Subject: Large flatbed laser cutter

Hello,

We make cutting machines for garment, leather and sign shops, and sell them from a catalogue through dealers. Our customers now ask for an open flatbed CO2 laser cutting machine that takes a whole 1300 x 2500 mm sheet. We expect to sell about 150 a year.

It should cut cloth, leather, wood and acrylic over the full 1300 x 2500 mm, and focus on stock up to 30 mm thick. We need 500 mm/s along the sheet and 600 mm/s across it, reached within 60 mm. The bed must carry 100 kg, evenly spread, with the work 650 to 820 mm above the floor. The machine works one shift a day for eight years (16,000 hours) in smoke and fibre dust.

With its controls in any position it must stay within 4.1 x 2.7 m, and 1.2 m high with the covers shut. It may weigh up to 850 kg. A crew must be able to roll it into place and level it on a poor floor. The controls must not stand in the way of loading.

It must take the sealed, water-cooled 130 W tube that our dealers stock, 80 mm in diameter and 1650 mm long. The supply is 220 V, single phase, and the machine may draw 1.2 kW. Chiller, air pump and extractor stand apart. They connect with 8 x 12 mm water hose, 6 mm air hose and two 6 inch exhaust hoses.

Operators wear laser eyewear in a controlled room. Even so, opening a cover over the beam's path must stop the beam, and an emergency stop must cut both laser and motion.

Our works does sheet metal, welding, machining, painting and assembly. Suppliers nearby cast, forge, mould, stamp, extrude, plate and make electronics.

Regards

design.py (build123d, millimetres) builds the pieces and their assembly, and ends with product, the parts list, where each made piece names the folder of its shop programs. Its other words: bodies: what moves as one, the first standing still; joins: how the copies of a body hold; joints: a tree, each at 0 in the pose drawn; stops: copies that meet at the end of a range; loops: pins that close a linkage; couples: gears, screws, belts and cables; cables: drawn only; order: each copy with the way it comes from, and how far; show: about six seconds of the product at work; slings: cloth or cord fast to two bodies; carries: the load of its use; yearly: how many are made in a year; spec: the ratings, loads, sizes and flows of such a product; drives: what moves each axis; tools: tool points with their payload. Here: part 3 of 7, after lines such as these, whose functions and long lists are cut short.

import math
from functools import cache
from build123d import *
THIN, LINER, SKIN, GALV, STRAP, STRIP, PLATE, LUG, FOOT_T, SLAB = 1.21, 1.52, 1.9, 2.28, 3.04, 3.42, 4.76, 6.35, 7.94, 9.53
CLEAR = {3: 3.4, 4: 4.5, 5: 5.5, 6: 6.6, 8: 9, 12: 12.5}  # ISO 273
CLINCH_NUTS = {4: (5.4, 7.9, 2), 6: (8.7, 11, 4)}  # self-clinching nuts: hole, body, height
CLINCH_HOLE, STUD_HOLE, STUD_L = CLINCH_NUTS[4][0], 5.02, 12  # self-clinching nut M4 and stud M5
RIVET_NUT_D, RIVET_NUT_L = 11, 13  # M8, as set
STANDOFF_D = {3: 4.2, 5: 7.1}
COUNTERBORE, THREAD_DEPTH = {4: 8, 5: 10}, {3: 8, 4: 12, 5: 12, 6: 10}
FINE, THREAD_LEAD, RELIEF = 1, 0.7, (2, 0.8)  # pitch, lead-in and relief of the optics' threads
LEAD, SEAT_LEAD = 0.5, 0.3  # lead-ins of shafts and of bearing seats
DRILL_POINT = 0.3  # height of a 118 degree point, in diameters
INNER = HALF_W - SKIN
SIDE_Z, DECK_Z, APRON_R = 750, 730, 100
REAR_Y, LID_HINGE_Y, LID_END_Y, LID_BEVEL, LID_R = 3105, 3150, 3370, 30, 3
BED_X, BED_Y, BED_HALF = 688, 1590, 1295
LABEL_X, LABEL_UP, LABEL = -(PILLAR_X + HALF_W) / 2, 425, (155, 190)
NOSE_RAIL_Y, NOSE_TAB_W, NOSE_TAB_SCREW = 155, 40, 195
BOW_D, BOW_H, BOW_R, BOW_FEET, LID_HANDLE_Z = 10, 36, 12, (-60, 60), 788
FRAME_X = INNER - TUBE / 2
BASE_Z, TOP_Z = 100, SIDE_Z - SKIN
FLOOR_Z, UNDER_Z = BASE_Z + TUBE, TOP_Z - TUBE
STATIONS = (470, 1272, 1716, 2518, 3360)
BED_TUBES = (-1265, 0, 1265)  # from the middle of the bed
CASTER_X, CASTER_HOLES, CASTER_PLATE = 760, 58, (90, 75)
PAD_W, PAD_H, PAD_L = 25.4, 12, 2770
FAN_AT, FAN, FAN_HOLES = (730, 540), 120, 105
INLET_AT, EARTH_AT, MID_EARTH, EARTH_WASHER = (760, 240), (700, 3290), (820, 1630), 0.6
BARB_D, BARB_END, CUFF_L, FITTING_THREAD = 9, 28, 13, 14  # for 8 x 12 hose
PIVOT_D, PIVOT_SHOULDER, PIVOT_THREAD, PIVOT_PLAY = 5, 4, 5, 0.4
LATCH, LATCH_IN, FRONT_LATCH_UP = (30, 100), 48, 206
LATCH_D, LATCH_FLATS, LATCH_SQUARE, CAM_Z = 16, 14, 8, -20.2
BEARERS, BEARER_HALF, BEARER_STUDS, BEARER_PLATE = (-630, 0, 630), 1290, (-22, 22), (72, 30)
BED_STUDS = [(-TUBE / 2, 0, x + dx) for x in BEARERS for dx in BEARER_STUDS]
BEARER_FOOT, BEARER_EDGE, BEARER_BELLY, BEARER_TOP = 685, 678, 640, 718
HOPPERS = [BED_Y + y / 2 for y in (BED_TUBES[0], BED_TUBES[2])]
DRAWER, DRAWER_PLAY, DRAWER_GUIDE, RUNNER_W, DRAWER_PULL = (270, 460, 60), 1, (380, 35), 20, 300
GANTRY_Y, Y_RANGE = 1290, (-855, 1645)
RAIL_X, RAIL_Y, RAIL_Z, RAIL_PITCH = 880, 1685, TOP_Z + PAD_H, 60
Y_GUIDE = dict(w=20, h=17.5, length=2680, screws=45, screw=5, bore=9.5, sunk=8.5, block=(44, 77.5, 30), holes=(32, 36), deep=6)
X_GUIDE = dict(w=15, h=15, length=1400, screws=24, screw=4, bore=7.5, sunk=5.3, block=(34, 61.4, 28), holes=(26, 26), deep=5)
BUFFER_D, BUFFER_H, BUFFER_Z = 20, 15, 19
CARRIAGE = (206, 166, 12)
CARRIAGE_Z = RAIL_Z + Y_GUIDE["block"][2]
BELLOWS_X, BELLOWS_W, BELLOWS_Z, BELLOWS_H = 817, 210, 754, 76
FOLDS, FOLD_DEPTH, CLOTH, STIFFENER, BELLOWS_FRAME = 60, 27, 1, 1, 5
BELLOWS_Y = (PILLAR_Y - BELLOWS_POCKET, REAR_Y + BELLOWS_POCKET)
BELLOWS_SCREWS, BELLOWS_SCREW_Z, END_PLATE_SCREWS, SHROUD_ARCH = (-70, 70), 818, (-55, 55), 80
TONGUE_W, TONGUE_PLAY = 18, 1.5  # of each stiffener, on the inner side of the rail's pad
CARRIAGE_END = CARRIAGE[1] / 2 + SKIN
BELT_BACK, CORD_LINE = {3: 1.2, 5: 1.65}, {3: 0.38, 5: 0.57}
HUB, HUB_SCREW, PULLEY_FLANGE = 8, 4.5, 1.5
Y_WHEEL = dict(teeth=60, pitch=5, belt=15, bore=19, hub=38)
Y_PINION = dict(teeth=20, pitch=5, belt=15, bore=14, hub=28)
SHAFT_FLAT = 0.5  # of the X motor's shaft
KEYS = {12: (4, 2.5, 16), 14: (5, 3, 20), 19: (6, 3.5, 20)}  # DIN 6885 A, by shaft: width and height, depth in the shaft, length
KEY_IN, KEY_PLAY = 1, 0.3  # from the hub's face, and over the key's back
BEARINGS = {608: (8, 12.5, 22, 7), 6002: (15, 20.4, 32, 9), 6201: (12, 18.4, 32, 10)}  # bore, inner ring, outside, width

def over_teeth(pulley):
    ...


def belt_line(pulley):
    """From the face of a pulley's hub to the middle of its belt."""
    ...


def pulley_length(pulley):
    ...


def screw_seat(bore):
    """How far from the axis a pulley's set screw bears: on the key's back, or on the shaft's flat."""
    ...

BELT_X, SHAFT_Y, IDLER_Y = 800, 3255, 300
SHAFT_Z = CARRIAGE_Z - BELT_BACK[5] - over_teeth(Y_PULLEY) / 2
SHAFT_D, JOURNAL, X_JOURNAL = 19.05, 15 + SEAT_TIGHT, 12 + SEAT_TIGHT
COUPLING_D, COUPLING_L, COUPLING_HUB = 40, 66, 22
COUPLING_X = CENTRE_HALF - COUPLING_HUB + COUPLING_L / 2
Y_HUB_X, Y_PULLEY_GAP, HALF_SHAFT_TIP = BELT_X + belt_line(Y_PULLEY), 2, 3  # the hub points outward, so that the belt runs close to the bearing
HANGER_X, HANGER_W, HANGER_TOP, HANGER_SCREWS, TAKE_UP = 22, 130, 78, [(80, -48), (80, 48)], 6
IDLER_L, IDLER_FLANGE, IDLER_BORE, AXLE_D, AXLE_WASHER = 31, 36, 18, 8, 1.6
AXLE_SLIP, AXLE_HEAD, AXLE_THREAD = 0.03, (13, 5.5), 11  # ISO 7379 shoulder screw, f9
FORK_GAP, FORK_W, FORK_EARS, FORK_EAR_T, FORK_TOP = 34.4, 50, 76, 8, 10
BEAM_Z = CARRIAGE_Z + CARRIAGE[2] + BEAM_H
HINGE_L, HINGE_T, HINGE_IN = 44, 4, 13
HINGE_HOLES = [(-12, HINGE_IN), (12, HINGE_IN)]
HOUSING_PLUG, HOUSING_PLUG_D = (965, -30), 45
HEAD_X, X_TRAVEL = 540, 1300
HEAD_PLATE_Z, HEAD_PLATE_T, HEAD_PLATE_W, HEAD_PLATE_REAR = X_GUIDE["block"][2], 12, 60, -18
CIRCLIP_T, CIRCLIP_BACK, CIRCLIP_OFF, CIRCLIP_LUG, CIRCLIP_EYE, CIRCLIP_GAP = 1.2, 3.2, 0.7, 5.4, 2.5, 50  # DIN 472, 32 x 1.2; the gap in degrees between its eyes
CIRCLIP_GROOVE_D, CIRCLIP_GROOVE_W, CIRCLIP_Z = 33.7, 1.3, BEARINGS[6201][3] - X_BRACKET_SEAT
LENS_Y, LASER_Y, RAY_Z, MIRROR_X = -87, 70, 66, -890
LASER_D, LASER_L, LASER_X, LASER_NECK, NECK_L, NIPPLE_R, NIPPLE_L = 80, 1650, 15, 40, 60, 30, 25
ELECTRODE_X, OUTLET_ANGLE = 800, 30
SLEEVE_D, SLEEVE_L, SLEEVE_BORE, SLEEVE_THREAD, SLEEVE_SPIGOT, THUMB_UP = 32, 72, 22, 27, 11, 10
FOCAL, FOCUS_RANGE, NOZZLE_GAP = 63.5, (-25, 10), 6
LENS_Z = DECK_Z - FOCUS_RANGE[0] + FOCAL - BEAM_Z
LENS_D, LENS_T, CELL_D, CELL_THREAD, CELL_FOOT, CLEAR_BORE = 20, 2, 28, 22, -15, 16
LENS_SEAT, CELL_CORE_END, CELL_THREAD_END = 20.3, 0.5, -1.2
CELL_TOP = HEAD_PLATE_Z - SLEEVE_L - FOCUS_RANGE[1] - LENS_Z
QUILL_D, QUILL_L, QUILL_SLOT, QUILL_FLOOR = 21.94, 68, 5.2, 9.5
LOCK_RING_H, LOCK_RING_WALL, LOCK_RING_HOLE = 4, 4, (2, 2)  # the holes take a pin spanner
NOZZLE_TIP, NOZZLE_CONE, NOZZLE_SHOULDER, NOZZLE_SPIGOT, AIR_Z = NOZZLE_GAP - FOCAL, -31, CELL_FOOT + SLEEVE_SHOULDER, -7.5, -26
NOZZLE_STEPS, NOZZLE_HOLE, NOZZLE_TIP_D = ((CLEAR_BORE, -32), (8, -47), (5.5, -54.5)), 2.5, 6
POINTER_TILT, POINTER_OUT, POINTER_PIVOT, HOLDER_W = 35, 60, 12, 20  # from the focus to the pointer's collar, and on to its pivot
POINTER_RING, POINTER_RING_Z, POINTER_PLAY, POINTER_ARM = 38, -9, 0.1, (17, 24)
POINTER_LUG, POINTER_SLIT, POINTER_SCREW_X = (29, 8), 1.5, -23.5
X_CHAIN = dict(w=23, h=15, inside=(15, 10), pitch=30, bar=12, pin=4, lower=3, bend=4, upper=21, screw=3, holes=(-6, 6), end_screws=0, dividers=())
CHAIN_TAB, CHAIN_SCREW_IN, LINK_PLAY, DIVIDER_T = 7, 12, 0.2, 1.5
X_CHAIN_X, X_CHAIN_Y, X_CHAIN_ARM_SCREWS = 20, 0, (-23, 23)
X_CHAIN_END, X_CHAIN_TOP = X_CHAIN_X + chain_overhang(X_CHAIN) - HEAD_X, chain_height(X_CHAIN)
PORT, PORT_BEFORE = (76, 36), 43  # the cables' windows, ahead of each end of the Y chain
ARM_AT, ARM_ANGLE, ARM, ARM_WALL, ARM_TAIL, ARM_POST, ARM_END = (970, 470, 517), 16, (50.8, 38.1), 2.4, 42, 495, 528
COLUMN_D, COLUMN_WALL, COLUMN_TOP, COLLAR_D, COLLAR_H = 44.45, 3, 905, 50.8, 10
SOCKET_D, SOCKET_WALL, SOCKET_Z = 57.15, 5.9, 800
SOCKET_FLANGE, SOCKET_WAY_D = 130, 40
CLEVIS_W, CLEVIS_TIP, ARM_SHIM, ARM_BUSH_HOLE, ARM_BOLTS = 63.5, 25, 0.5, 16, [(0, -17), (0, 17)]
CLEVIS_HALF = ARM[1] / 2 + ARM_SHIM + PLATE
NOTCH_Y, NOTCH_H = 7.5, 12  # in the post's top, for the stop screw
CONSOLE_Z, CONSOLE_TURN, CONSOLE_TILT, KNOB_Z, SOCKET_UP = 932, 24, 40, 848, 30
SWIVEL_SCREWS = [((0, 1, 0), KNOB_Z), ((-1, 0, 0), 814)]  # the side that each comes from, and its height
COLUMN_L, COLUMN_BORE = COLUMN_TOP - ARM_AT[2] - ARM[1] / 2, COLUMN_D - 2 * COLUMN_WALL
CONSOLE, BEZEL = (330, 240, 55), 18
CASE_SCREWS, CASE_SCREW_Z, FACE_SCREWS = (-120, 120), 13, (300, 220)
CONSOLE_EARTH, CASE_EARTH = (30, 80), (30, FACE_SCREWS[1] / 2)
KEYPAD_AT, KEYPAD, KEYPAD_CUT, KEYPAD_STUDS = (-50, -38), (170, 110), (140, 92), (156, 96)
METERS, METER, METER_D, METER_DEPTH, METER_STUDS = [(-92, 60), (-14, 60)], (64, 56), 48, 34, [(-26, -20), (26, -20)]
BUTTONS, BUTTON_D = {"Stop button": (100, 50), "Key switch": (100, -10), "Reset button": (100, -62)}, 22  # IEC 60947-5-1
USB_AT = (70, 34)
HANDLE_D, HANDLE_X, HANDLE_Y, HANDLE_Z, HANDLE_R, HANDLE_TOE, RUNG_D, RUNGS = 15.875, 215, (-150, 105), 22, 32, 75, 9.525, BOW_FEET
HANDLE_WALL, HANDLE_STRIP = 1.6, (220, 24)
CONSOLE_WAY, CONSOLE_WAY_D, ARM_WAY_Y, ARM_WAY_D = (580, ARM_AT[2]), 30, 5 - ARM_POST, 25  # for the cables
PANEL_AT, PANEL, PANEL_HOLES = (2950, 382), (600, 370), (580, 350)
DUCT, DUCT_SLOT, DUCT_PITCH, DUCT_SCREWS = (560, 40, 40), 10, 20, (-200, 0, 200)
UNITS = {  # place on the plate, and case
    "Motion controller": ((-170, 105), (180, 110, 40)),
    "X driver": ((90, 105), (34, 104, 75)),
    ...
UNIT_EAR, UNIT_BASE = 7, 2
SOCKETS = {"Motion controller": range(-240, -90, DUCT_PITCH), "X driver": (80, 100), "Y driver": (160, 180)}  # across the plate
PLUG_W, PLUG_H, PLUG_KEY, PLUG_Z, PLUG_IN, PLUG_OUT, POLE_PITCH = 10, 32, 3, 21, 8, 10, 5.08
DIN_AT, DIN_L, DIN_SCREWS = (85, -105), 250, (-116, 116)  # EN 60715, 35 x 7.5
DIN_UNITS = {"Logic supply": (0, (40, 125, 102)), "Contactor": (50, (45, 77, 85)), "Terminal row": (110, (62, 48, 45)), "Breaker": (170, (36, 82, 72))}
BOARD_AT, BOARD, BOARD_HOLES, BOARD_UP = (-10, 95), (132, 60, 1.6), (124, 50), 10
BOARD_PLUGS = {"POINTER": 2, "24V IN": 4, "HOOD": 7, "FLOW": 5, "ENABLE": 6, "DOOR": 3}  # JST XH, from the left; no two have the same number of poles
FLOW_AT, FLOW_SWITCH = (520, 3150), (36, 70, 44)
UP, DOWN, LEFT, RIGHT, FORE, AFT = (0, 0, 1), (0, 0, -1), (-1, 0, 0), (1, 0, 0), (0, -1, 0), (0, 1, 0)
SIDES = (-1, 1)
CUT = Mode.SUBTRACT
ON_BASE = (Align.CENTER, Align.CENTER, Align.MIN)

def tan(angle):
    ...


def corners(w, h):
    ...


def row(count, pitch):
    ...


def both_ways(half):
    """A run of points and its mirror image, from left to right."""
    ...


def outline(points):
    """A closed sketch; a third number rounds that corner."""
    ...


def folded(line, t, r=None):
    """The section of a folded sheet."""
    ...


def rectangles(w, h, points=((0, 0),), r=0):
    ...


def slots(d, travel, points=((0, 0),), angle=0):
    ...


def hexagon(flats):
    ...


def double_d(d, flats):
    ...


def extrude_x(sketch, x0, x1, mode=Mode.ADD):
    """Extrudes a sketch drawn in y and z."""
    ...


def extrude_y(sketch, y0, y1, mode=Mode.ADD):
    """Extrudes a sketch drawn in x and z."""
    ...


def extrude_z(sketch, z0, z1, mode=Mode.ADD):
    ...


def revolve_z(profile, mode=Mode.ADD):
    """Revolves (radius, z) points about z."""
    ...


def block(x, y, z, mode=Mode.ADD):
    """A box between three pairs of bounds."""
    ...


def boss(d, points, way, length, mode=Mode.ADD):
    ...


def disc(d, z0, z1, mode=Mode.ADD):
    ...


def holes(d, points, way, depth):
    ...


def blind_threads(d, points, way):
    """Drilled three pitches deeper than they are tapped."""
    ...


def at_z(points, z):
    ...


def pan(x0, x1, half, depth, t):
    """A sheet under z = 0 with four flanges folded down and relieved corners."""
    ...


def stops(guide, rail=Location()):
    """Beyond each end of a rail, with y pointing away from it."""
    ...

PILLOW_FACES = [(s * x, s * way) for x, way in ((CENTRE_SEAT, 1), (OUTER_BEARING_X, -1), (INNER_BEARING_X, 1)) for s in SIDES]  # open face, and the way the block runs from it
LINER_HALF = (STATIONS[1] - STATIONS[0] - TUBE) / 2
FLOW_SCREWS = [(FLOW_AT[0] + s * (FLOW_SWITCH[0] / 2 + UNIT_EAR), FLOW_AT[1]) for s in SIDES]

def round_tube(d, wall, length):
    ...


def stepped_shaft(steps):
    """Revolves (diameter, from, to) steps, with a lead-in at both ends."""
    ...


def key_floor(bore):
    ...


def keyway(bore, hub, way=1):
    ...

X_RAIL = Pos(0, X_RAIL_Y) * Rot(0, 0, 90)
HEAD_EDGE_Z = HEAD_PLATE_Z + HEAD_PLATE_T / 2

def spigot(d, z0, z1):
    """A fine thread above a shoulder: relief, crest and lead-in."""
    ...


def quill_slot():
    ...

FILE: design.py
def make_lens_tube():
    """The lens lies on z = 0. The thumb screw's tip runs in the slot, whose ends limit the travel."""
    r, top = QUILL_D / 2, CELL_TOP + QUILL_L
    with BuildPart() as tube:
        revolve_z([(CLEAR_BORE / 2, top), (r - 0.5, top), (r, top - 0.5), (r, CELL_TOP), (CELL_D / 2, CELL_TOP), (CELL_D / 2, CELL_FOOT), (CLEAR_BORE / 2, CELL_FOOT)])
        disc(LENS_SEAT, CELL_FOOT, LENS_T, CUT)
        disc(CELL_THREAD - FINE, CELL_FOOT, CELL_CORE_END, CUT)
        disc(CELL_THREAD, CELL_FOOT, CELL_THREAD_END, CUT)  # M22 x 1
        extrude_y(quill_slot(), -r - 1, -QUILL_FLOOR, CUT)
    return tube.part


def make_nozzle():
    """The bore narrows in steps round the focused beam, to a short throat at the tip"""
    inside = [(CLEAR_BORE / 2, NOZZLE_SPIGOT)]
    for (wide, z), (narrow, _) in zip(NOZZLE_STEPS, [*NOZZLE_STEPS[1:], (NOZZLE_HOLE, NOZZLE_TIP)]):
        inside += [(wide / 2, z), (narrow / 2, z - DRILL_POINT * (wide - narrow))]
    inside.append((NOZZLE_HOLE / 2, NOZZLE_TIP))
    with BuildPart() as nozzle:
        revolve_z([(NOZZLE_TIP_D / 2, NOZZLE_TIP), (CELL_D / 2, NOZZLE_CONE), (CELL_D / 2, NOZZLE_SHOULDER), *spigot(CELL_THREAD, NOZZLE_SHOULDER, NOZZLE_SPIGOT), *inside])
        holes(5, [(CELL_D / 2, 0, AIR_Z)], LEFT, CELL_D / 2)
    return nozzle.part


def lock_ring(thread):
    """Sleeve and nozzle are turned until the thumb screw faces forward and the air elbow right; a ring then locks each."""
    r = thread / 2 + LOCK_RING_WALL
    with BuildPart() as ring:
        disc(2 * r, -LOCK_RING_H, 0)
        disc(thread, -LOCK_RING_H, 0, CUT)  # 1 mm pitch
        for s in SIDES:
            holes(LOCK_RING_HOLE[0], [(s * r, 0, -LOCK_RING_H / 2)], (-s, 0, 0), LOCK_RING_HOLE[1])
    return ring.part


def make_sleeve_lock_ring():
    return lock_ring(SLEEVE_THREAD)


def make_nozzle_lock_ring():
    return lock_ring(CELL_THREAD)


POINTER_SEAT = Pos(0, 0, -FOCAL) * Rot(POINTER_TILT, 0, 0) * Pos(0, 0, POINTER_OUT)  # from the lens; its -z points at the focus
_, POINTER_PIVOT_Y, POINTER_PIVOT_Z = (POINTER_SEAT * Pos(0, 0, POINTER_PIVOT)).position


def make_pointer_bracket():
    """A slit collar on the lens cell, so that the dot follows the focus"""
    (lug, half), (x0, x1), tip = POINTER_LUG, POINTER_ARM, POINTER_PIVOT_Y - SLAB / 2
    with BuildPart() as bracket:
        with BuildSketch(Plane.XY.offset(POINTER_RING_Z)):
            Circle(POINTER_RING / 2)
            add(outline([(0, half), (-lug, half, 2), (-lug, -half, 2), (0, -half)]))
            add(outline([(0, -half), (x1, -half, 4), (x1, tip, 2), (x0, tip, 2), (x0, -2 * half, 2), (0, -2 * half)]))
            Circle((CELL_D + POINTER_PLAY) / 2, mode=CUT)
            Rectangle(lug, POINTER_SLIT, align=(Align.MAX, Align.CENTER), mode=CUT)
        extrude(amount=SLAB)
        holes(CLEAR[4], [(POINTER_SCREW_X, 0, POINTER_PIVOT_Z)], FORE, half)
        holes(4, [(POINTER_SCREW_X, 0, POINTER_PIVOT_Z)], AFT, half)
        holes(CLEAR[4], [(x1, POINTER_PIVOT_Y, POINTER_PIVOT_Z)], LEFT, x1 - x0)
    return bracket.part


def make_pointer_holder():
    """Swivels on one screw, to aim the dot"""
    x, half = POINTER_ARM[0], HOLDER_W / 2
    with BuildPart() as holder:
        extrude_y(folded([(-half, -SKIN), (x, -SKIN), (x, POINTER_PIVOT + 7)], SKIN), -half, half)
        disc(CLEAR[12], -SKIN, 0, CUT)
        holes(CLINCH_HOLE, [(x, 0, POINTER_PIVOT)], LEFT, SKIN)
    return holder.part


def make_x_chain_arm():
    top = X_CHAIN_TOP + CHAIN_TAB + LINER
    with BuildPart() as arm:
        extrude_x(folded([(X_CHAIN_Y + 12, top), (HEAD_PLATE_REAR, top), (HEAD_PLATE_REAR, HEAD_PLATE_Z + 1)], LINER), 2 - HEAD_PLATE_W / 2, HEAD_PLATE_W / 2 - 2)
        holes(CLEAR[3], [(x, HEAD_PLATE_REAR, HEAD_EDGE_Z) for x in X_CHAIN_ARM_SCREWS], AFT, LINER)
        holes(CLEAR[3], [(X_CHAIN_END, X_CHAIN_Y + y, top) for y in X_CHAIN["holes"]], DOWN, LINER)
    return arm.part


# ======================================================================== Console
CLEVIS_HOLES = [(Rot(0, 0, ARM_ANGLE) * Pos(at)).position for at in at_z(ARM_BOLTS, CLEVIS_HALF)]


def make_arm_clevis():
    back, half = INNER - ARM_AT[0], CLEVIS_HALF
    with BuildPart() as clevis:
        extrude_y(folded([(CLEVIS_TIP, half), (back, half), (back, -half), (CLEVIS_TIP, -half)], PLATE), -CLEVIS_W / 2, CLEVIS_W / 2)
        holes(CLEAR[12], CLEVIS_HOLES, DOWN, 2 * half)
    return clevis.part


def make_console_arm():
    with BuildPart() as arm:
        with BuildSketch(Plane.XZ.offset(-ARM_TAIL)):
            RectangleRounded(*ARM, 2 * ARM_WALL)
            offset(amount=-ARM_WALL, mode=CUT)
        extrude(amount=ARM_TAIL + ARM_END)
        holes(ARM_BUSH_HOLE, at_z(ARM_BOLTS, ARM[1] / 2), DOWN, ARM[1])
        holes(ARM_WAY_D, [(0, ARM_WAY_Y, ARM[1] / 2)], DOWN, ARM_WALL)
    return arm.part


def make_arm_spacer():
    """Welded through the arm, so that the bolt can't crush it"""
    return round_tube(HANDLE_D, HANDLE_WALL, ARM[1])


def make_arm_cap():
    with BuildPart() as cap:
        extrude_y(rectangles(*ARM, r=2 * ARM_WALL), -SKIN, 0)
    return cap.part


def make_console_post():
    with BuildPart() as post:
        add(round_tube(COLUMN_D, COLUMN_WALL, COLUMN_L))
        block((-COLUMN_D, COLUMN_D), (NOTCH_Y, COLUMN_D), (COLUMN_L - NOTCH_H, COLUMN_L), CUT)
    return post.part


def make_post_collar():
    return round_tube(COLLAR_D, COLUMN_WALL, COLLAR_H)


def make_console_socket():
    high = CONSOLE_Z - SOCKET_Z
    with BuildPart() as socket:
        add(round_tube(SOCKET_D, SOCKET_WALL, high + SOCKET_D))
        split(bisect_by=Plane(Pos(0, 0, high) * Rot(CONSOLE_TILT, 0, 0)), keep=Keep.BOTTOM)
        for way, z in SWIVEL_SCREWS:
            holes(6, [(0, 0, z - SOCKET_Z)], way, SOCKET_D / 2)
        holes(6, [(0, SOCKET_D / 2, COLUMN_TOP - NOTCH_H / 2 - SOCKET_Z)], FORE, SOCKET_D / 2)
    return socket.part


def make_socket_flange():
    with BuildPart() as flange:
        disc(SOCKET_FLANGE, -PLATE, 0)
        disc(SOCKET_WAY_D + 5, -PLATE, 0, CUT)
    return flange.part


def make_handle_strip():
    """Backs a wall where a handle pulls on it"""
    with BuildPart() as strip:
        extrude_z(rectangles(*HANDLE_STRIP, r=3), 0, STRIP)
        holes(CLEAR[5], [(x, 0, 0) for x in RUNGS], UP, STRIP)
    return strip.part


def make_console_back():
    half = CONSOLE[1] / 2 - LINER
    with BuildPart() as back:
        extrude_x(folded(both_ways([(half, 0), (half, CASE_SCREW_Z + 7)]), SKIN), 2 - CONSOLE[0] / 2, CONSOLE[0] / 2 - 2)
        holes(SOCKET_WAY_D, [(0, SOCKET_UP, 0)], UP, SKIN)
        holes(STUD_HOLE, [(*CONSOLE_EARTH, 0)], UP, SKIN)
        holes(CLINCH_HOLE, [(x, -half, CASE_SCREW_Z) for x in CASE_SCREWS], AFT, 2 * half)
    return back.part


def make_console_case():
    w, h, depth = CONSOLE
    with BuildPart() as case:
        pan(-w / 2, w / 2, h / 2, depth, LINER)
        extrude_z(rectangles(w - 2 * BEZEL, h - 2 * BEZEL, r=4), -LINER, 0, CUT)
        holes(CLEAR[4], [(x, -h / 2, CASE_SCREW_Z - depth) for x in CASE_SCREWS], AFT, h)
        holes(CLEAR[5], [(-w / 2, y, HANDLE_Z - depth) for y in RUNGS], RIGHT, w)
        holes(CLEAR[3], at_z(corners(*FACE_SCREWS), 0), DOWN, LINER)
        holes(STUD_HOLE, [(*CASE_EARTH, 0)], DOWN, LINER)
        holes(16.5, [(USB_AT[0], -h / 2, USB_AT[1] - depth)], AFT, LINER)
    return case.part


KEYPAD_HOLES = [(KEYPAD_AT[0] + x, KEYPAD_AT[1] + y) for x, y in corners(*KEYPAD_STUDS)]
METER_HOLES = [(u + x, v + y) for u, v in METERS for x, y in METER_STUDS]


def make_console_face():
    with BuildPart() as face:
        with BuildSketch():
            RectangleRounded(FACE_SCREWS[0] + 12, FACE_SCREWS[1] + 12, 3)
            with Locations(KEYPAD_AT):
                Rectangle(KEYPAD_CUT[0] + 1, KEYPAD_CUT[1] + 1, mode=CUT)
            with Locations(*METERS):
                Circle(METER_D / 2 + 0.5, mode=CUT)
            with Locations(*BUTTONS.values()):
                Circle(BUTTON_D / 2 + 0.15, mode=CUT)
            with Locations(*KEYPAD_HOLES, *METER_HOLES, *corners(*FACE_SCREWS)):
                Circle(CLEAR[3] / 2, mode=CUT)
            with Locations(CASE_EARTH):
                Circle(CLEAR[5] / 2, mode=CUT)
        extrude(amount=-LINER)
    return face.part


def make_console_handle():
    with BuildPart() as handle:
        with BuildLine():
            FilletPolyline((0, HANDLE_Y[1]), (0, HANDLE_Y[0]), (-HANDLE_TOE, HANDLE_Y[0]), radius=HANDLE_R)
        with BuildSketch(Plane.XZ.offset(-HANDLE_Y[1])):
            Circle(HANDLE_D / 2)
            Circle(HANDLE_D / 2 - HANDLE_WALL, mode=CUT)
        sweep()
    return handle.part


RUNG_L = HANDLE_X - HANDLE_D / 2 - CONSOLE[0] / 2


def make_handle_rung():
    with BuildPart() as rung:
        disc(RUNG_D, 0, RUNG_L)
        blind_threads(5, [(0, 0, 0)], UP)
    return rung.part


# ======================================================================== Electrical bay
def unit_ears(size):
    return [(0, s * (size[1] / 2 + UNIT_EAR)) for s in SIDES]


UNIT_SCREWS = [(at[0] + x, at[1] + y) for at, size in UNITS.values() for x, y in unit_ears(size)]
RAIL_SCREWS = [(DIN_AT[0] + x, DIN_AT[1]) for x in DIN_SCREWS]
PANEL_NUTS = UNIT_SCREWS + RAIL_SCREWS + [(x, 0) for x in DUCT_SCREWS]
BOARD_SCREWS = [(BOARD_AT[0] + x, BOARD_AT[1] + y) for x, y in corners(*BOARD_HOLES)]
BOARD_PLUG_X = dict(zip(BOARD_PLUGS, row(len(BOARD_PLUGS), DUCT_PITCH)))


def make_electrical_plate():
    with BuildPart() as plate:
        extrude_z(rectangles(*PANEL, r=5), -GALV, 0)
        holes(CLEAR[5], at_z(corners(*PANEL_HOLES), 0), DOWN, GALV)
        holes(CLINCH_HOLE, at_z(PANEL_NUTS, 0), DOWN, GALV)
        holes(STANDOFF_D[3], at_z(BOARD_SCREWS, 0), DOWN, GALV)
    return plate.part


def make_interlock_board():
    with BuildPart() as board:
        with BuildSketch():
            Rectangle(*BOARD[:2])
            with GridLocations(*BOARD_HOLES, 2, 2):
                Circle(1.6, mode=CUT)
        extrude(amount=BOARD[2])
    return board.part


# ======================================================================== Standard fasteners
CAP_HEADS = {3: (5.5, 2.5), 4: (7, 3), 5: (8.5, 4), 6: (10, 5), 8: (13, 6), 12: (18, 10)}  # ISO 4762: head, key
BUTTON_HEADS = {3: (5.7, 2), 4: (7.6, 2.5), 5: (9.5, 3), 6: (10.5, 4)}  # ISO 7380: head, key
NUT_FLATS = {3: 5.5, 4: 7, 5: 8, 6: 10, 8: 13, 12: 18, 16: 24, 22: 27}


@cache
def make_screw(standard, d, length):
    with BuildPart() as screw:
        shank = [(0, -length), (0.38 * d, -length), (d / 2, 0.12 * d - length)]
        if standard == "ISO4762":
            (head, key), top = CAP_HEADS[d], d
            revolve_z([*shank, (d / 2, 0), (head / 2, 0), (head / 2, top), (0, top)])
        elif standard == "ISO7380":
            (head, key), top = BUTTON_HEADS[d], 0.55 * d
            revolve_z([*shank, (d / 2, 0), (head / 2, 0), (head / 2, 0.3 * top), (head / 4, top), (0, top)])
        elif standard == "ISO10642":
            key, top = BUTTON_HEADS[d][1], 0
            revolve_z([*shank, (d / 2, -0.62 * d), (1.12 * d, 0), (0, 0)])
        else:
            key, top = d / 2, 0
            revolve_z([*shank, (d / 2, 0), (0, 0)])
        extrude_z(hexagon(key), top - 0.4 * d, top, CUT)
    return screw.part


def make_nut(d, high):
    with BuildPart() as nut:
        extrude_z(hexagon(NUT_FLATS[d]), 0, high)
        disc(d, 0, high, CUT)
    return nut.part


def make_lock_nut(d, high, collar):
    with BuildPart() as nut:
        extrude_z(hexagon(NUT_FLATS[d]), 0, high)
        disc(0.87 * NUT_FLATS[d], high, collar)
        disc(d, 0, collar, CUT)
    return nut.part


def make_rivet_nut():
    r = RIVET_NUT_D / 2
    with BuildPart() as nut:
        revolve_z([(4, -RIVET_NUT_L), (r, -RIVET_NUT_L), (r, 0), (7.5, 0), (7.5, 1.5), (4.5, 1.5), (4.5, -3), (4, -3)])
    return nut.part


def make_ring(bore, outside, high):
    return round_tube(outside, (outside - bore) / 2, high)


def make_pin(d, length):
    with BuildPart() as pin:
        stepped_shaft([(d, 0, length)])
    return pin.part


def make_disc(d, length):
    with BuildPart() as piece:
        disc(d, 0, length)
    return piece.part


def make_earth_washer():  # DIN 6797 A
    with BuildPart() as washer:
        with BuildSketch():
            Circle(5)
            Circle(2.65, mode=CUT)
            with PolarLocations(5, 8):
                Rectangle(2.4, 2, mode=CUT)
        extrude(amount=EARTH_WASHER)
    return washer.part


def make_clinch_nut(d):
    hole, body, high = CLINCH_NUTS[d]
    with BuildPart() as nut:
        revolve_z([(d / 2, -0.9), (hole / 2, -0.9), (hole / 2, 0), (body / 2, 0), (body / 2, high), (d / 2, high)])
    return nut.part


def make_thumb_screw(d, length):  # DIN 653
    with BuildPart() as screw:
        disc(d, 0, length)
        disc(4 * d, length, length + 0.8 * d)
        chamfer(screw.edges().filter_by(GeomType.CIRCLE).group_by(SortBy.RADIUS)[-1], 0.5)
    return screw.part


def make_door_pivot():
    r, top = PIVOT_D / 2, PIVOT_SHOULDER + 4
    with BuildPart() as pivot:
        revolve_z([(0, -PIVOT_THREAD), (2, -PIVOT_THREAD), (2, 0), (r, 0), (r, PIVOT_SHOULDER), (4.5, PIVOT_SHOULDER), (4.5, top), (0, top)])
        extrude_z(hexagon(3), top - 2.5, top, CUT)
    return pivot.part


def make_idler_axle():
    r, (head, high), end = (AXLE_D - AXLE_SLIP) / 2, AXLE_HEAD, -FORK_W - AXLE_THREAD
    with BuildPart() as axle:
        revolve_z([(0, end), (3 - LEAD, end), (3, end + LEAD), (3, -FORK_W), (r, -FORK_W), (r, 0), (head / 2, 0), (head / 2, high), (0, high)])
        extrude_z(hexagon(4), high - 3.3, high, CUT)
    return axle.part


def make_circlip():
    """As it sits in its groove."""
    r = CIRCLIP_GROOVE_D / 2
    with BuildPart() as clip:
        with BuildSketch():
            Circle(r)
            with Locations((CIRCLIP_OFF, 0)):
                Circle(r - CIRCLIP_BACK + CIRCLIP_OFF, mode=CUT)
            add(outline([(0, 0), *((r, s * r * tan(CIRCLIP_GAP / 2)) for s in SIDES)]), mode=CUT)
            with PolarLocations(r - CIRCLIP_LUG + CIRCLIP_EYE, 2, -CIRCLIP_GAP / 2, 2 * CIRCLIP_GAP):
                Circle(CIRCLIP_EYE)
                Circle(CIRCLIP_EYE / 2, mode=CUT)
        extrude(amount=CIRCLIP_T)
    return clip.part


def make_inner_ring(number):
    bore, ring, _, w = BEARINGS[number]
    return make_ring(bore, ring, w)


def make_outer_ring(number):
    _, ring, outside, w = BEARINGS[number]
    with BuildPart() as outer:
        add(make_ring(ring + 0.1, outside, w))
        for z in (0, w - 0.3):
            disc(outside - 5, z, z + 0.3, CUT)
    return outer.part


# ======================================================================== Bought units
def rail_section(guide, play=0.0):
    w, h = guide["w"] / 2 + play, guide["h"]
    return outline(both_ways([(w, 0), (w, 0.3 * h), (w - 2, 0.42 * h), (w - 2, 0.62 * h), (w, 0.74 * h), (w, h - 1 + play), (w - 1, h + play)]))


def make_rail(guide):
    places = [(0, y, guide["h"]) for y in row(guide["screws"], RAIL_PITCH)]
    with BuildPart() as rail:
        extrude_y(rail_section(guide), -guide["length"] / 2, guide["length"] / 2)
        holes(guide["screw"] + 0.8, places, DOWN, guide["h"])
        holes(guide["bore"], places, DOWN, guide["sunk"])
    return rail.part

def make_guide_block(guide):
    w, length, h = guide["block"]
    with BuildPart() as runner:
        block((-w / 2, w / 2), (11 - length / 2, length / 2 - 11), (4.5, h))
        block((0.5 - w / 2, w / 2 - 0.5), (-length / 2, length / 2), (4.5, h - 0.8))  # return caps and wipers
        extrude_y(rail_section(guide, 0.03), -length, length, CUT)
        holes(guide["screw"], at_z(corners(*guide["holes"]), h), DOWN, guide["deep"])
    return runner.part


def motor_holes(motor):
    return corners(motor["holes"], motor["holes"])


def make_stator(motor):
    """The flange's face lies on z = 0, and the shaft points up."""
    side, length = motor["side"], motor["length"]
    with BuildPart() as stator:
        extrude_z(rectangles(side, side, r=4), -length, 0)
        extrude_z(rectangles(side - motor["holes"] + 13, side - motor["holes"] + 13, corners(side, side), 5), -length, -motor["flange"], CUT)
        disc(motor["pilot"], 0, 1.6)
        holes(motor["screw"] + 0.5, at_z(motor_holes(motor), 0), DOWN, motor["flange"])
        disc(0.55 * side + 0.6, 14 - length, -14, CUT)
        disc(motor["shaft"] + 0.06, 4 - length, 1.6, CUT)
    return stator.part


def make_rotor(motor):
    d = motor["shaft"]
    with BuildPart() as rotor:
        stepped_shaft([(d, 4.1 - motor["length"], motor["reach"])])
        disc(0.55 * motor["side"], 14.1 - motor["length"], -14.1)
        if d in KEYS:
            keyway(d, HANGER_X + LUG - belt_line(Y_PINION))
        else:
            block((d / 2 - SHAFT_FLAT, d), (-d, d), (5, motor["reach"]), CUT)
    return rotor.part


def make_pulley(pulley):
    """The hub's face lies on z = 0, and its set screw or pin comes from +x."""
    d, length, bore = over_teeth(pulley), pulley_length(pulley), pulley["bore"]
    with BuildPart() as wheel:
        with BuildSketch(Plane.XY.offset(HUB)):
            Circle(d / 2)
            with PolarLocations(d / 2 - 0.1 * pulley["pitch"], pulley["teeth"]):
                Circle(0.31 * pulley["pitch"], mode=CUT)
        extrude(amount=length - HUB)
        for z in (HUB, length - PULLEY_FLANGE):
            disc(d + 5, z, z + PULLEY_FLANGE)
        disc(pulley["hub"], 1, HUB)
        disc(bore + 4, 0, 1)
        disc(bore + 0.02, 0, length, CUT)
        if bore in KEYS:
            block((0, screw_seat(bore) + KEY_PLAY), (-KEYS[bore][0] / 2, KEYS[bore][0] / 2), (0, length), CUT)
        if "pin" in pulley:
            holes(pulley["pin"], [(pulley["hub"] / 2, 0, HUB_SCREW)], LEFT, pulley["hub"])
        else:
            holes(4, [(0, 0, HUB_SCREW)], RIGHT, pulley["hub"])
    return wheel.part


def make_belt(first, second, centres):
    """The belt's back, round one pulley at the origin and one along +x; its teeth are left out"""
    def wrap(grow):
        a, b = over_teeth(first) / 2 + grow, over_teeth(second) / 2 + grow
        c = (a - b) / centres
        s = math.sqrt(1 - c * c)
        with BuildSketch() as sketch:
            with BuildLine():
                near = ThreePointArc((a * c, a * s), (-a, 0), (a * c, -a * s))
                far = ThreePointArc((centres + b * c, -b * s), (centres + b, 0), (centres + b * c, b * s))
                Line(near @ 1, far @ 0)
                Line(far @ 1, near @ 0)
            make_face()
        return sketch.sketch

    half = first["belt"] / 2
    with BuildPart() as belt:
        extrude_z(wrap(BELT_BACK[first["pitch"]]), -half, half)
        extrude_z(wrap(0), -half, half, CUT)
    return belt.part


def make_coupling():
    """Two slit clamp hubs with their screw holes, and the spider between them."""
    with BuildPart() as coupling:
        disc(COUPLING_D - 2, -COUPLING_L / 2, COUPLING_L / 2)
        for s in SIDES:
            z0, z1 = sorted((s * COUPLING_L / 2, s * (COUPLING_L / 2 - COUPLING_HUB)))
            disc(COUPLING_D, z0, z1)
            disc(JOURNAL, z0, z1, CUT)
            block((0, COUPLING_D), (-0.75, 0.75), (z0, z1), CUT)
            at = (COUPLING_SCREW[0], COUPLING_SCREW[1], s * COUPLING_SCREW[2])
            holes(9.5, [at], AFT, COUPLING_D)
            holes(CLEAR[5], [at], FORE, at[1])
            holes(5, [at], FORE, COUPLING_D)
    return coupling.part


COUPLING_SCREW = (13, 6, 25)


def make_buffer():
    with BuildPart() as buffer:
        revolve_z([(0, -8), (3, -8), (3, 0), (BUFFER_D / 2, 0), (BUFFER_D / 2, BUFFER_H, 2), (0, BUFFER_H)])
    return buffer.part


def bellows_arch(inset, wall, foot=0):
    x, z = BELLOWS_W / 2 - inset, BELLOWS_H - inset
    return outline(both_ways([(x - wall, z - wall), (x - wall, foot), (x, foot), (x, z)]))


def make_bellows(length):
    """Pleated cloth between two end frames, along y from 0. A PVC stiffener in each fold slides on the casing; its outer leg and its tongue straddle the rail's pad."""
    crest, root = bellows_arch(0, CLOTH), bellows_arch(FOLD_DEPTH - CLOTH, CLOTH)
    step = (length - 2 * BELLOWS_FRAME) / (2 * FOLDS)
    tongue = RAIL_X - PAD_W / 2 - TONGUE_PLAY - BELLOWS_X
    with BuildPart() as stiffener:
        extrude_y(bellows_arch(CLOTH / 2, FOLD_DEPTH - CLOTH / 2, SIDE_Z - BELLOWS_Z), -STIFFENER / 2, STIFFENER / 2)
        block((tongue - TONGUE_W, tongue), (-STIFFENER / 2, STIFFENER / 2), (0, BELLOWS_H - FOLD_DEPTH))
    with BuildPart() as bellows:
        loft([Plane.XZ.offset(-BELLOWS_FRAME - k * step) * (root if k % 2 else crest) for k in range(2 * FOLDS + 1)], ruled=True, clean=False)
        with Locations(*[(0, BELLOWS_FRAME + 2 * k * step) for k in range(1, FOLDS)]):
            add(stiffener.part, clean=False)
    return bellows.part


def make_bellows_frame():
    with BuildPart() as end:
        extrude_y(bellows_arch(0, FOLD_DEPTH), 0, BELLOWS_FRAME)
        holes(4, BELLOWS_THREADS, AFT, BELLOWS_FRAME)
    return end.part


BELLOWS_THREADS = [(x, 0, BELLOWS_SCREW_Z - BELLOWS_Z) for x in BELLOWS_SCREWS]
FRONT_BELLOWS_L, REAR_BELLOWS_L = GANTRY_Y - CARRIAGE_END - BELLOWS_Y[0], BELLOWS_Y[1] - GANTRY_Y - CARRIAGE_END


def half_link(chain, way):
    """From the middle of the cross bars, inner cheeks with pins reach toward +y, outer cheeks with holes toward -y. Dividers give the high-voltage lead its own lane."""
    w, h, (wide, high), pivot = chain["w"], chain["h"], chain["inside"], way * chain["pitch"] / 2
    parting, bar = (w + wide) / 4 - way * LINK_PLAY / 2, (0, way * chain["bar"] / 2)
    block((-w / 2, w / 2), bar, (-h / 2, h / 2))
    block((-wide / 2, wide / 2), (0, pivot), (-high / 2, high / 2), CUT)
    for x in chain["dividers"]:
        block((x - DIVIDER_T / 2, x + DIVIDER_T / 2), bar, (-high / 2, high / 2))
    for s in SIDES:
        x0, x1 = sorted((s * parting, s * (wide if way > 0 else w) / 2))
        block((x0, x1), (0, pivot), (-h / 2, h / 2))
        boss(h, [(x0, pivot, 0)], RIGHT, x1 - x0)
        if way > 0:
            boss(chain["pin"], [(s * parting, pivot, 0)], (s, 0, 0), w / 2 - parting)
        else:
            holes(chain["pin"] + LINK_PLAY, [(x0, pivot, 0)], RIGHT, x1 - x0)


def make_chain_link(chain):
    with BuildPart() as link:
        for way in SIDES:
            half_link(chain, way)
    return link.part


def chain_tab(chain, y, z0, z1, hole):
    rim = 2 * chain["screw"]
    block((-chain["w"] / 2, chain["w"] / 2), (y - rim, max(y + rim, 0)), (z0, z1))
    holes(hole, [(x, y, z0) for x in chain["holes"]], UP, z1 - z0)


def make_chain_foot(chain):
    with BuildPart() as foot:
        half_link(chain, 1)
        chain_tab(chain, -CHAIN_SCREW_IN, -chain["h"] / 2, UNIT_BASE - chain["h"] / 2, CLEAR[chain["screw"]])
    return foot.part


def end_tab(chain):
    return -chain["end_screws"], -chain["h"] / 2 - CHAIN_TAB, -chain["inside"][1] / 2


def make_chain_end(chain):
    with BuildPart() as end:
        half_link(chain, -1)
        chain_tab(chain, *end_tab(chain), chain["screw"])
    return end.part


CASTER_H = BASE_Z - SLAB


def make_caster():
    """Its levelling pad is screwed down, so that the wheel is off the floor."""
    with BuildPart() as caster:
        extrude_z(rectangles(73, 73, r=6), CASTER_H - 5, CASTER_H)
        disc(56, CASTER_H - 14, CASTER_H - 5)
        extrude_x(outline([(-46, 30, 6), (52, 24, 10), (52, 58, 12), (26, CASTER_H - 14), (-46, CASTER_H - 14, 14)]), -21, 21)
        boss(50, [(-13, 30, 33)], RIGHT, 26)
        boss(12, [(0, -22, 12)], UP, 20)
        boss(50, [(0, -22, 0)], UP, 14)
        holes(CLEAR[6], at_z(corners(CASTER_HOLES, CASTER_HOLES), CASTER_H), DOWN, 5)
    return caster.part


def hinge_leaf(way):
    """The pin lies along x, level with the leaf's top."""
    extrude_z(rectangles(HINGE_L, 22, [(0, way * 11)], 2), -HINGE_T, 0)
    boss(2 * HINGE_T - 0.4, [(-HINGE_L / 2, 0, 0)], RIGHT, HINGE_L)
    with Locations(*[(x, way * y, 0) for x, y in HINGE_HOLES]):
        CounterSinkHole(CLEAR[4] / 2, 4.48, HINGE_T, 90)


def make_hinge_base():
    with BuildPart() as leaf:
        hinge_leaf(1)
        block((-HINGE_L / 4, HINGE_L / 4), (-HINGE_T, HINGE_T + 0.2), (-HINGE_T, HINGE_T), CUT)
        boss(3, [(-HINGE_L / 2, 0, 0)], RIGHT, HINGE_L)
    return leaf.part


def make_hinge_leaf():
    with BuildPart() as leaf:
        hinge_leaf(-1)
        for s in SIDES:
            block((s * (HINGE_L / 4 - 0.1), s * HINGE_L), (-HINGE_T - 0.2, HINGE_T), (-HINGE_T, HINGE_T), CUT)
        holes(3.1, [(-HINGE_L / 2, 0, 0)], RIGHT, HINGE_L)
    return leaf.part


def make_latch_body():
    with BuildPart() as body:
        extrude_z(slots(LATCH[0], LATCH[1] - LATCH[0], angle=90), 0, 2.5)
        chamfer(body.edges().group_by(Axis.Z)[-1], 1.5)
        extrude_z(double_d(LATCH_D, LATCH_FLATS), CAM_Z + 0.1, 0)
        disc(12.1, CAM_Z, 2.5, CUT)
    return body.part


def make_latch_handle():
    with BuildPart() as handle:
        extrude_z(slots(LATCH[0] - 12, LATCH[1] - LATCH[0], angle=90), 2.55, 6)
        chamfer(handle.edges().group_by(Axis.Z)[-1], 1)
        holes(12, [(0, -24, 6)], DOWN, 1)  # the push button
        disc(12, CAM_Z, 2.55)
        extrude_z(rectangles(LATCH_SQUARE, LATCH_SQUARE), CAM_Z - 2.9, CAM_Z)
        disc(5, CAM_Z - 3, CAM_Z + 9, CUT)
    return handle.part


def make_bow_handle():
    left, right = BOW_FEET
    with BuildPart() as handle:
        with BuildLine(Plane.XZ):
            FilletPolyline((left, 0), (left, BOW_H), (right, BOW_H), (right, 0), radius=BOW_R)
        with BuildSketch():
            with Locations((left, 0)):
                Circle(BOW_D / 2)
        sweep()
        holes(5, [(x, 0, 0) for x in BOW_FEET], UP, THREAD_DEPTH[5])
    return handle.part


def make_housing_plug():
    r = HOUSING_PLUG_D / 2
    with BuildPart() as plug:
        revolve_z([(0, 3), (r - 3, 3), (r - 3, -4), (r, -4), (r + 1.2, -THIN), (r, -THIN), (r, 0), (r + 3, 0), (r + 3, 5, 4), (0, 5)])
    return plug.part


def make_label():
    with BuildPart() as label:
        extrude_z(rectangles(*LABEL, r=2), 0, 0.2)
    return label.part


def make_triangle_label():
    with BuildPart() as label:
        extrude_z(outline([(-22, -18, 2), (22, -18, 2), (0, 20, 2)]), 0, 0.2)
    return label.part


def make_handle_plug():
    """Its shank is squeezed in the bore."""
    r, bore = HANDLE_D / 2, HANDLE_D / 2 - HANDLE_WALL
    with BuildPart() as plug:
        revolve_z([(0, 0), (bore - 1.5, 0), (bore - 1.5, -10), (bore - LEAD, -10), (bore + 0.2, -9), (bore + 0.2, 0), (r, 0), (r, 4, 3), (0, 4)])
    return plug.part


def make_arm_grommet():
    w, h = (side - 2 * ARM_WALL for side in ARM)
    with BuildPart() as grommet:
        extrude_y(rectangles(w + 0.6, h + 0.6, r=ARM_WALL + 0.3), -8, 0)
        extrude_y(rectangles(*ARM, r=2 * ARM_WALL), 0, 3)
        extrude_y(rectangles(w - 6, h - 6, r=3), -8, 3, CUT)
    return grommet.part


def make_grommet(d, t):
    with BuildPart() as grommet:
        revolve_z([(r, z) for z, r in both_ways([(t / 2, d / 2), (t / 2, d / 2 + 1.2), (t / 2 + 2.5, d / 2 + 1.2), (t / 2 + 2.5, d / 2 - 5)])])
    return grommet.part


def make_port_grommet():
    with BuildPart() as grommet:
        extrude_x(rectangles(*PORT, r=8), -SKIN / 2, SKIN / 2)
        for x in (-SKIN / 2 - 1.5, SKIN / 2):
            extrude_x(rectangles(PORT[0] + 3, PORT[1] + 3, r=9.5), x, x + 1.5)
        extrude_x(rectangles(PORT[0] - 8, PORT[1] - 8, r=4), -5, 5, CUT)
    return grommet.part


SHOULDER_X = LASER_L / 2 - NECK_L
WATER_IN = (SHOULDER_X, 0, -NIPPLE_R)
WATER_OUT = (-SHOULDER_X, NIPPLE_R * math.sin(math.radians(OUTLET_ANGLE)), NIPPLE_R * math.cos(math.radians(OUTLET_ANGLE)))


def make_laser_tube():
    """Discharge bore, water jacket and gas reservoir, one inside the other; the ray leaves toward -x."""
    def shell(d, half, mode=Mode.ADD):
        boss(d, [(-half, 0, 0)], RIGHT, 2 * half, mode)

    with BuildPart() as tube:
        shell(LASER_D, SHOULDER_X)
        fillet(tube.edges().filter_by(GeomType.CIRCLE), 4)
        shell(LASER_NECK, LASER_L / 2)
        shell(LASER_D - 5, SHOULDER_X - 16, CUT)
        shell(32, SHOULDER_X)
        shell(28, SHOULDER_X - 3, CUT)
        shell(14, SHOULDER_X)
        shell(10, LASER_L / 2 - 4, CUT)
        for (x, y, z), s in ((WATER_IN, 1), (WATER_OUT, -1)):
            boss(BARB_D, [(x, y, z)], (s, 0, 0), NIPPLE_L)
            holes(6, [(x - s * 12, y, z)], (s, 0, 0), NIPPLE_L + 12)
            holes(5, [(x - s * 8, y, z)], (0, -y, -z), NIPPLE_R - 12)
        boss(16, [(ELECTRODE_X, 0, 15)], UP, 30)  # anode under its boot
        boss(8, [(-ELECTRODE_X, 0, -15)], DOWN, 20)  # cathode
    return tube.part


def make_pointer():
    with BuildPart() as pointer:
        revolve_z([(0, -9), (2, -9), (2, -10), (6, -10), (6, 0), (7.5, 0), (7.5, 20), (0, 20)])
    return pointer.part


def make_air_elbow():
    with BuildPart() as elbow:
        disc(5, -4.5, 0)
        extrude_z(hexagon(8), 0, 5)
        block((-5, 5), (-5, 5), (5, 17))
        boss(9.5, [(0, 0, 11)], AFT, 17)
        disc(2.5, -4.5, 11, CUT)
        holes(4, [(0, -2, 11)], AFT, 19)
    return elbow.part


def make_bulkhead(outside, reach, inward):
    """A fitting for a 16 mm hole: its collar lies on z = 0, and its thread points inward."""
    with BuildPart() as fitting:
        disc(16, -FITTING_THREAD, 0)
        extrude_z(hexagon(22), 0, 5)
        disc(outside, -inward, reach)
        disc(6, -inward, reach, CUT)
    return fitting.part


def make_mains_inlet():
    with BuildPart() as inlet:
        disc(16, -FITTING_THREAD, 0)
        disc(26, 0, 16)
        disc(20, 4, 16, CUT)
        with PolarLocations(5, 3):
            Cylinder(1.5, 13, align=ON_BASE)
    return inlet.part


def make_usb_socket():
    with BuildPart() as socket:
        disc(16, -22, 0)
        disc(22, 0, 4)
        block((-6.2, 6.2), (-2.5, 2.5), (-6, 4), CUT)  # USB type A
    return socket.part


def make_fan():
    with BuildPart() as fan:
        extrude_z(rectangles(FAN, FAN, r=6), 0, 25)
        disc(FAN - 4, 0, 25, CUT)
        disc(44, 1, 25)
        with PolarLocations(40, 7):
            with Locations(Pos(0, 0, 12.5) * Rot(40, 0, 0)):
                Box(38, 22, 1.5)
        holes(CLEAR[4], at_z(corners(FAN_HOLES, FAN_HOLES), 0), UP, 25)
    return fan.part


def cased_unit(size, ears):
    w, h, depth = size
    with BuildPart() as unit:
        extrude_z(rectangles(max(w, *(2 * x + 12 for x, _ in ears)), max(h, *(2 * y + 12 for _, y in ears)), r=2), 0, UNIT_BASE)
        extrude_z(rectangles(w, h, r=2), 0, depth)
        extrude_z(rectangles(3, h / 2, [(x, 0) for x in row(min(int(w / 10), 12), 8)]), depth - 2, depth, CUT)
        holes(CLEAR[4], at_z(ears, 0), UP, UNIT_BASE)
    return unit.part


def plug_section():
    """One bevelled corner keys the plug."""
    x, y = PLUG_W / 2, PLUG_H / 2
    return outline([(-x, -y), (x, -y), (x, y - PLUG_KEY), (x - PLUG_KEY, y), (-x, y)])


def sockets(name):
    (middle, _), size = UNITS[name]
    return [Pos(x - middle, -size[1] / 2, PLUG_Z) * Rot(90, 0, 0) for x in SOCKETS.get(name, ())]


def make_unit(name):
    size = UNITS[name][1]
    with BuildPart() as unit:
        add(cased_unit(size, unit_ears(size)))
        for socket in sockets(name):
            extrude(socket * plug_section(), amount=PLUG_IN, dir=AFT, mode=CUT)
    return unit.part


def make_terminal_plug():
    with BuildPart() as plug:
        extrude_z(plug_section(), -PLUG_IN, PLUG_OUT)
        chamfer(plug.edges().group_by(Axis.Z)[0], LEAD)
        holes(3.5, [(-PLUG_W / 2, y, PLUG_OUT / 2) for y in row(6, POLE_PITCH)], RIGHT, 2)
    return plug.part


def make_flow_switch():
    w, length, h = FLOW_SWITCH
    with BuildPart() as switch:
        extrude_z(rectangles(w + 4 * UNIT_EAR, 20, r=3), 0, UNIT_BASE)
        extrude_z(rectangles(w, length - 30, r=4), 0, h)
        boss(BARB_D, [(0, -length / 2, h / 2)], AFT, length)
        holes(6, [(0, -length / 2, h / 2)], AFT, length)
        holes(CLEAR[4], [(x - FLOW_AT[0], 0, 0) for x, _ in FLOW_SCREWS], UP, UNIT_BASE)
    return switch.part


def make_din_rail():
    with BuildPart() as rail:
        extrude_x(outline(both_ways([(13.5, 0), (13.5, 6.5), (17.5, 6.5), (17.5, 7.5), (12.5, 7.5), (12.5, 1)])), -DIN_L / 2, DIN_L / 2)
        holes(CLEAR[4], [(x, 0, 0) for x in DIN_SCREWS], UP, 1)
    return rail.part


def make_din_unit(name):
    w, h, depth = DIN_UNITS[name][1]
    with BuildPart() as unit:
        extrude_x(outline(both_ways([(17.5, 7.5), (17.5, 6.5), (16.9, 6.5), (17.5, 3), (h / 2, 3), (h / 2, 0.75 * depth), (h / 4, 0.75 * depth), (h / 4, depth)])), -w / 2, w / 2)
    return unit.part


def make_wire_duct():
    length, w, h = DUCT
    with BuildPart() as duct:
        extrude_x(outline(both_ways([(w / 2, 0), (w / 2, h), (w / 2 - 1.5, h), (w / 2 - 1.5, UNIT_BASE)])), -length / 2, length / 2)
        extrude_z(rectangles(DUCT_SLOT, w, [(x, 0) for x in row(int(length / DUCT_PITCH) - 1, DUCT_PITCH)]), 6, h, CUT)
        holes(CLEAR[4], [(x, 0, 0) for x in DUCT_SCREWS], UP, UNIT_BASE)
    return duct.part


def make_lid_switch():
    with BuildPart() as switch:
        extrude_z(rectangles(28, 14, r=2), 0, 8)
    return switch.part


def make_keypad():
    with BuildPart() as keypad:
        extrude_z(rectangles(*KEYPAD, r=6), 0, 6)
        extrude_z(rectangles(*KEYPAD_CUT), -26, 0)
        boss(3, at_z(corners(*KEYPAD_STUDS), 0), DOWN, 6)
        extrude_z(rectangles(74, 54, [(-35, 16)], 2), 5, 6, CUT)  # display
        keys = [(x, -34) for x in row(6, 24)] + [(45 + x, 16 + y) for x, y in ((0, 0), (20, 0), (-20, 0), (0, 17), (0, -17))]
        extrude_z(rectangles(16, 12, keys, 2), 6, 6.8)
    return keypad.part


def make_meter():
    with BuildPart() as meter:
        extrude_z(rectangles(*METER, r=2), 0, 10)
        disc(METER_D, -METER_DEPTH, 0)
        boss(3, at_z(METER_STUDS, 0), DOWN, 6)
        extrude_z(rectangles(METER[0] - 8, 32, [(0, 8)], 2), 9, 10, CUT)
    return meter.part


def make_button(name):
    with BuildPart() as button:
        disc(BUTTON_D, -36, 0)
        disc(29, 0, 6)
        if name == "Stop button":
            revolve_z([(0, 6), (10, 6), (10, 16), (20, 16), (20, 28, 8), (0, 28)])
        elif name == "Key switch":
            disc(18, 6, 10)
            extrude_x(slots(18, 4, [(0, 18)], 90), -1, 1)
        else:
            disc(21, 6, 9)
    return button.part


# ======================================================================== Where each copy sits
def frame(at, z, x):
    return Location(Plane(at, x_dir=x, z_dir=z))


def on(points, way, base=Location()):
    """Places at these points, with their z along way."""
    return [base * Location(Plane(p, z_dir=way)) for p in points]


def on_each(bases, points, way=UP):
    return [place for base in bases for place in on(points, way, base)]


def lifted(places, z):
    return [place * Pos(0, 0, z) for place in places]


def set_screws(places, pulley):
    return on_each(places, [(screw_seat(pulley["bore"]) + 6, 0, HUB_SCREW)], RIGHT)


def keys(places, pulley):
    return [place * Pos(key_floor(pulley["bore"]), 0) for place in places]


def bellows_places(start, length):
    """The left bellows is the right one turned end for end, so that its tongues lie by its own pad."""
    return [Pos(0, start + length / 2, BELLOWS_Z) * turn * Pos(BELLOWS_X, -length / 2) for turn in HALF_TURNS]


def pivot_angles(chain, pitches=0):
    """How far a chain is bent at each pivot, with its moving end so many pitches toward the bend."""
    step = 180 / chain["bend"]
    if pitches % 2:
        ease = math.degrees(math.asin(tan(step / 4) / 2))
        bend = [ease, *(step * k for k in range(1, chain["bend"])), 180 - ease]
    else:
        bend = [step * (k + 0.5) for k in range(chain["bend"])]
    headings = [0] * (1 + chain["lower"] + pitches // 2) + bend + [180] * (1 + chain["upper"] - math.ceil(pitches / 2))
    return [b - a for a, b in zip(headings, headings[1:])]


def chain_places(chain, foot):
    places, half = [foot * Pos(0, 0, chain["h"] / 2)], Pos(0, chain["pitch"] / 2)
    for angle in pivot_angles(chain):
        places.append(Location(Plane(places[-1] * half * Rot(angle, 0, 0) * half)))
    return places


GANTRY = Pos(0, GANTRY_Y, BEAM_Z)
HEAD = GANTRY * Pos(HEAD_X, 0, 0)
LENS = HEAD * Pos(0, LENS_Y, LENS_Z)
HALF_TURNS = [Rot(0, 0, 180), Rot(0, 0, 0)]
CASTERS = [Pos(s * CASTER_X, y, 0) for y in STATIONS[::2] for s in SIDES]
RAILS = [Pos(s * RAIL_X, RAIL_Y, RAIL_Z) for s in SIDES]
END_STOPS = [*stops(Y_GUIDE, RAILS[0]), *stops(Y_GUIDE, RAILS[1]), *stops(X_GUIDE, GANTRY * X_RAIL)]
LINERS = [(STATIONS[k] + STATIONS[k + 1]) / 2 for k in (0, 2)]
LINER_WALL = LINER_HALF - LINER / 2
BEARER_FEET = [Pos(x, BED_Y + y, BEARER_FOOT) for x in BEARERS for y in BED_TUBES]
STUDS = [Pos(x, BED_Y + y, UNDER_Z) for _, _, x in BED_STUDS for y in BED_TUBES]
DRAWERS = [frame((0, y, FLOOR_Z + LINER + SLAB), DOWN, RIGHT) for y in HOPPERS]
BOW_HANDLES = [frame((0, LID_END_Y, LID_HANDLE_Z), AFT, RIGHT), *(drawer * frame((-DRAWER[0] / 2, 0, -DRAWER[2] / 2), LEFT, AFT) for drawer in DRAWERS)]
NOSE_TABS = [Pos(s * FRAME_X, NOSE_TAB_SCREW, BASE_Z) for s in SIDES]
ANCHORS = [Pos(s * BELLOWS_X, y, 0) * turn for s in SIDES for y, turn in zip(BELLOWS_Y, HALF_TURNS[::-1])]
CARRIAGES = [Pos(0, GANTRY_Y, CARRIAGE_Z) * turn * Pos(BELLOWS_X, 0, 0) for turn in HALF_TURNS]
SHROUD_ENDS = [Pos(s * BELLOWS_X, GANTRY_Y, BELLOWS_Z) * turn * Pos(0, CARRIAGE[1] / 2, 0) for s in SIDES for turn in HALF_TURNS]
BELLOWS_FRAMES = [*(end * Pos(0, SKIN) for end in SHROUD_ENDS), *lifted(ANCHORS, BELLOWS_Z)]
PILLOWS = [frame((x, SHAFT_Y, SHAFT_Z), (-way, 0, 0), (0, -way, 0)) for x, way in PILLOW_FACES]
COUPLINGS = [frame((s * COUPLING_X, SHAFT_Y, SHAFT_Z), RIGHT, AFT) for s in SIDES]
Y_PULLEYS = [frame((s * Y_HUB_X, SHAFT_Y, SHAFT_Z), (-s, 0, 0), UP) for s in SIDES]
Y_WHEEL_AT = frame((belt_line(Y_WHEEL), SHAFT_Y, SHAFT_Z), LEFT, UP)
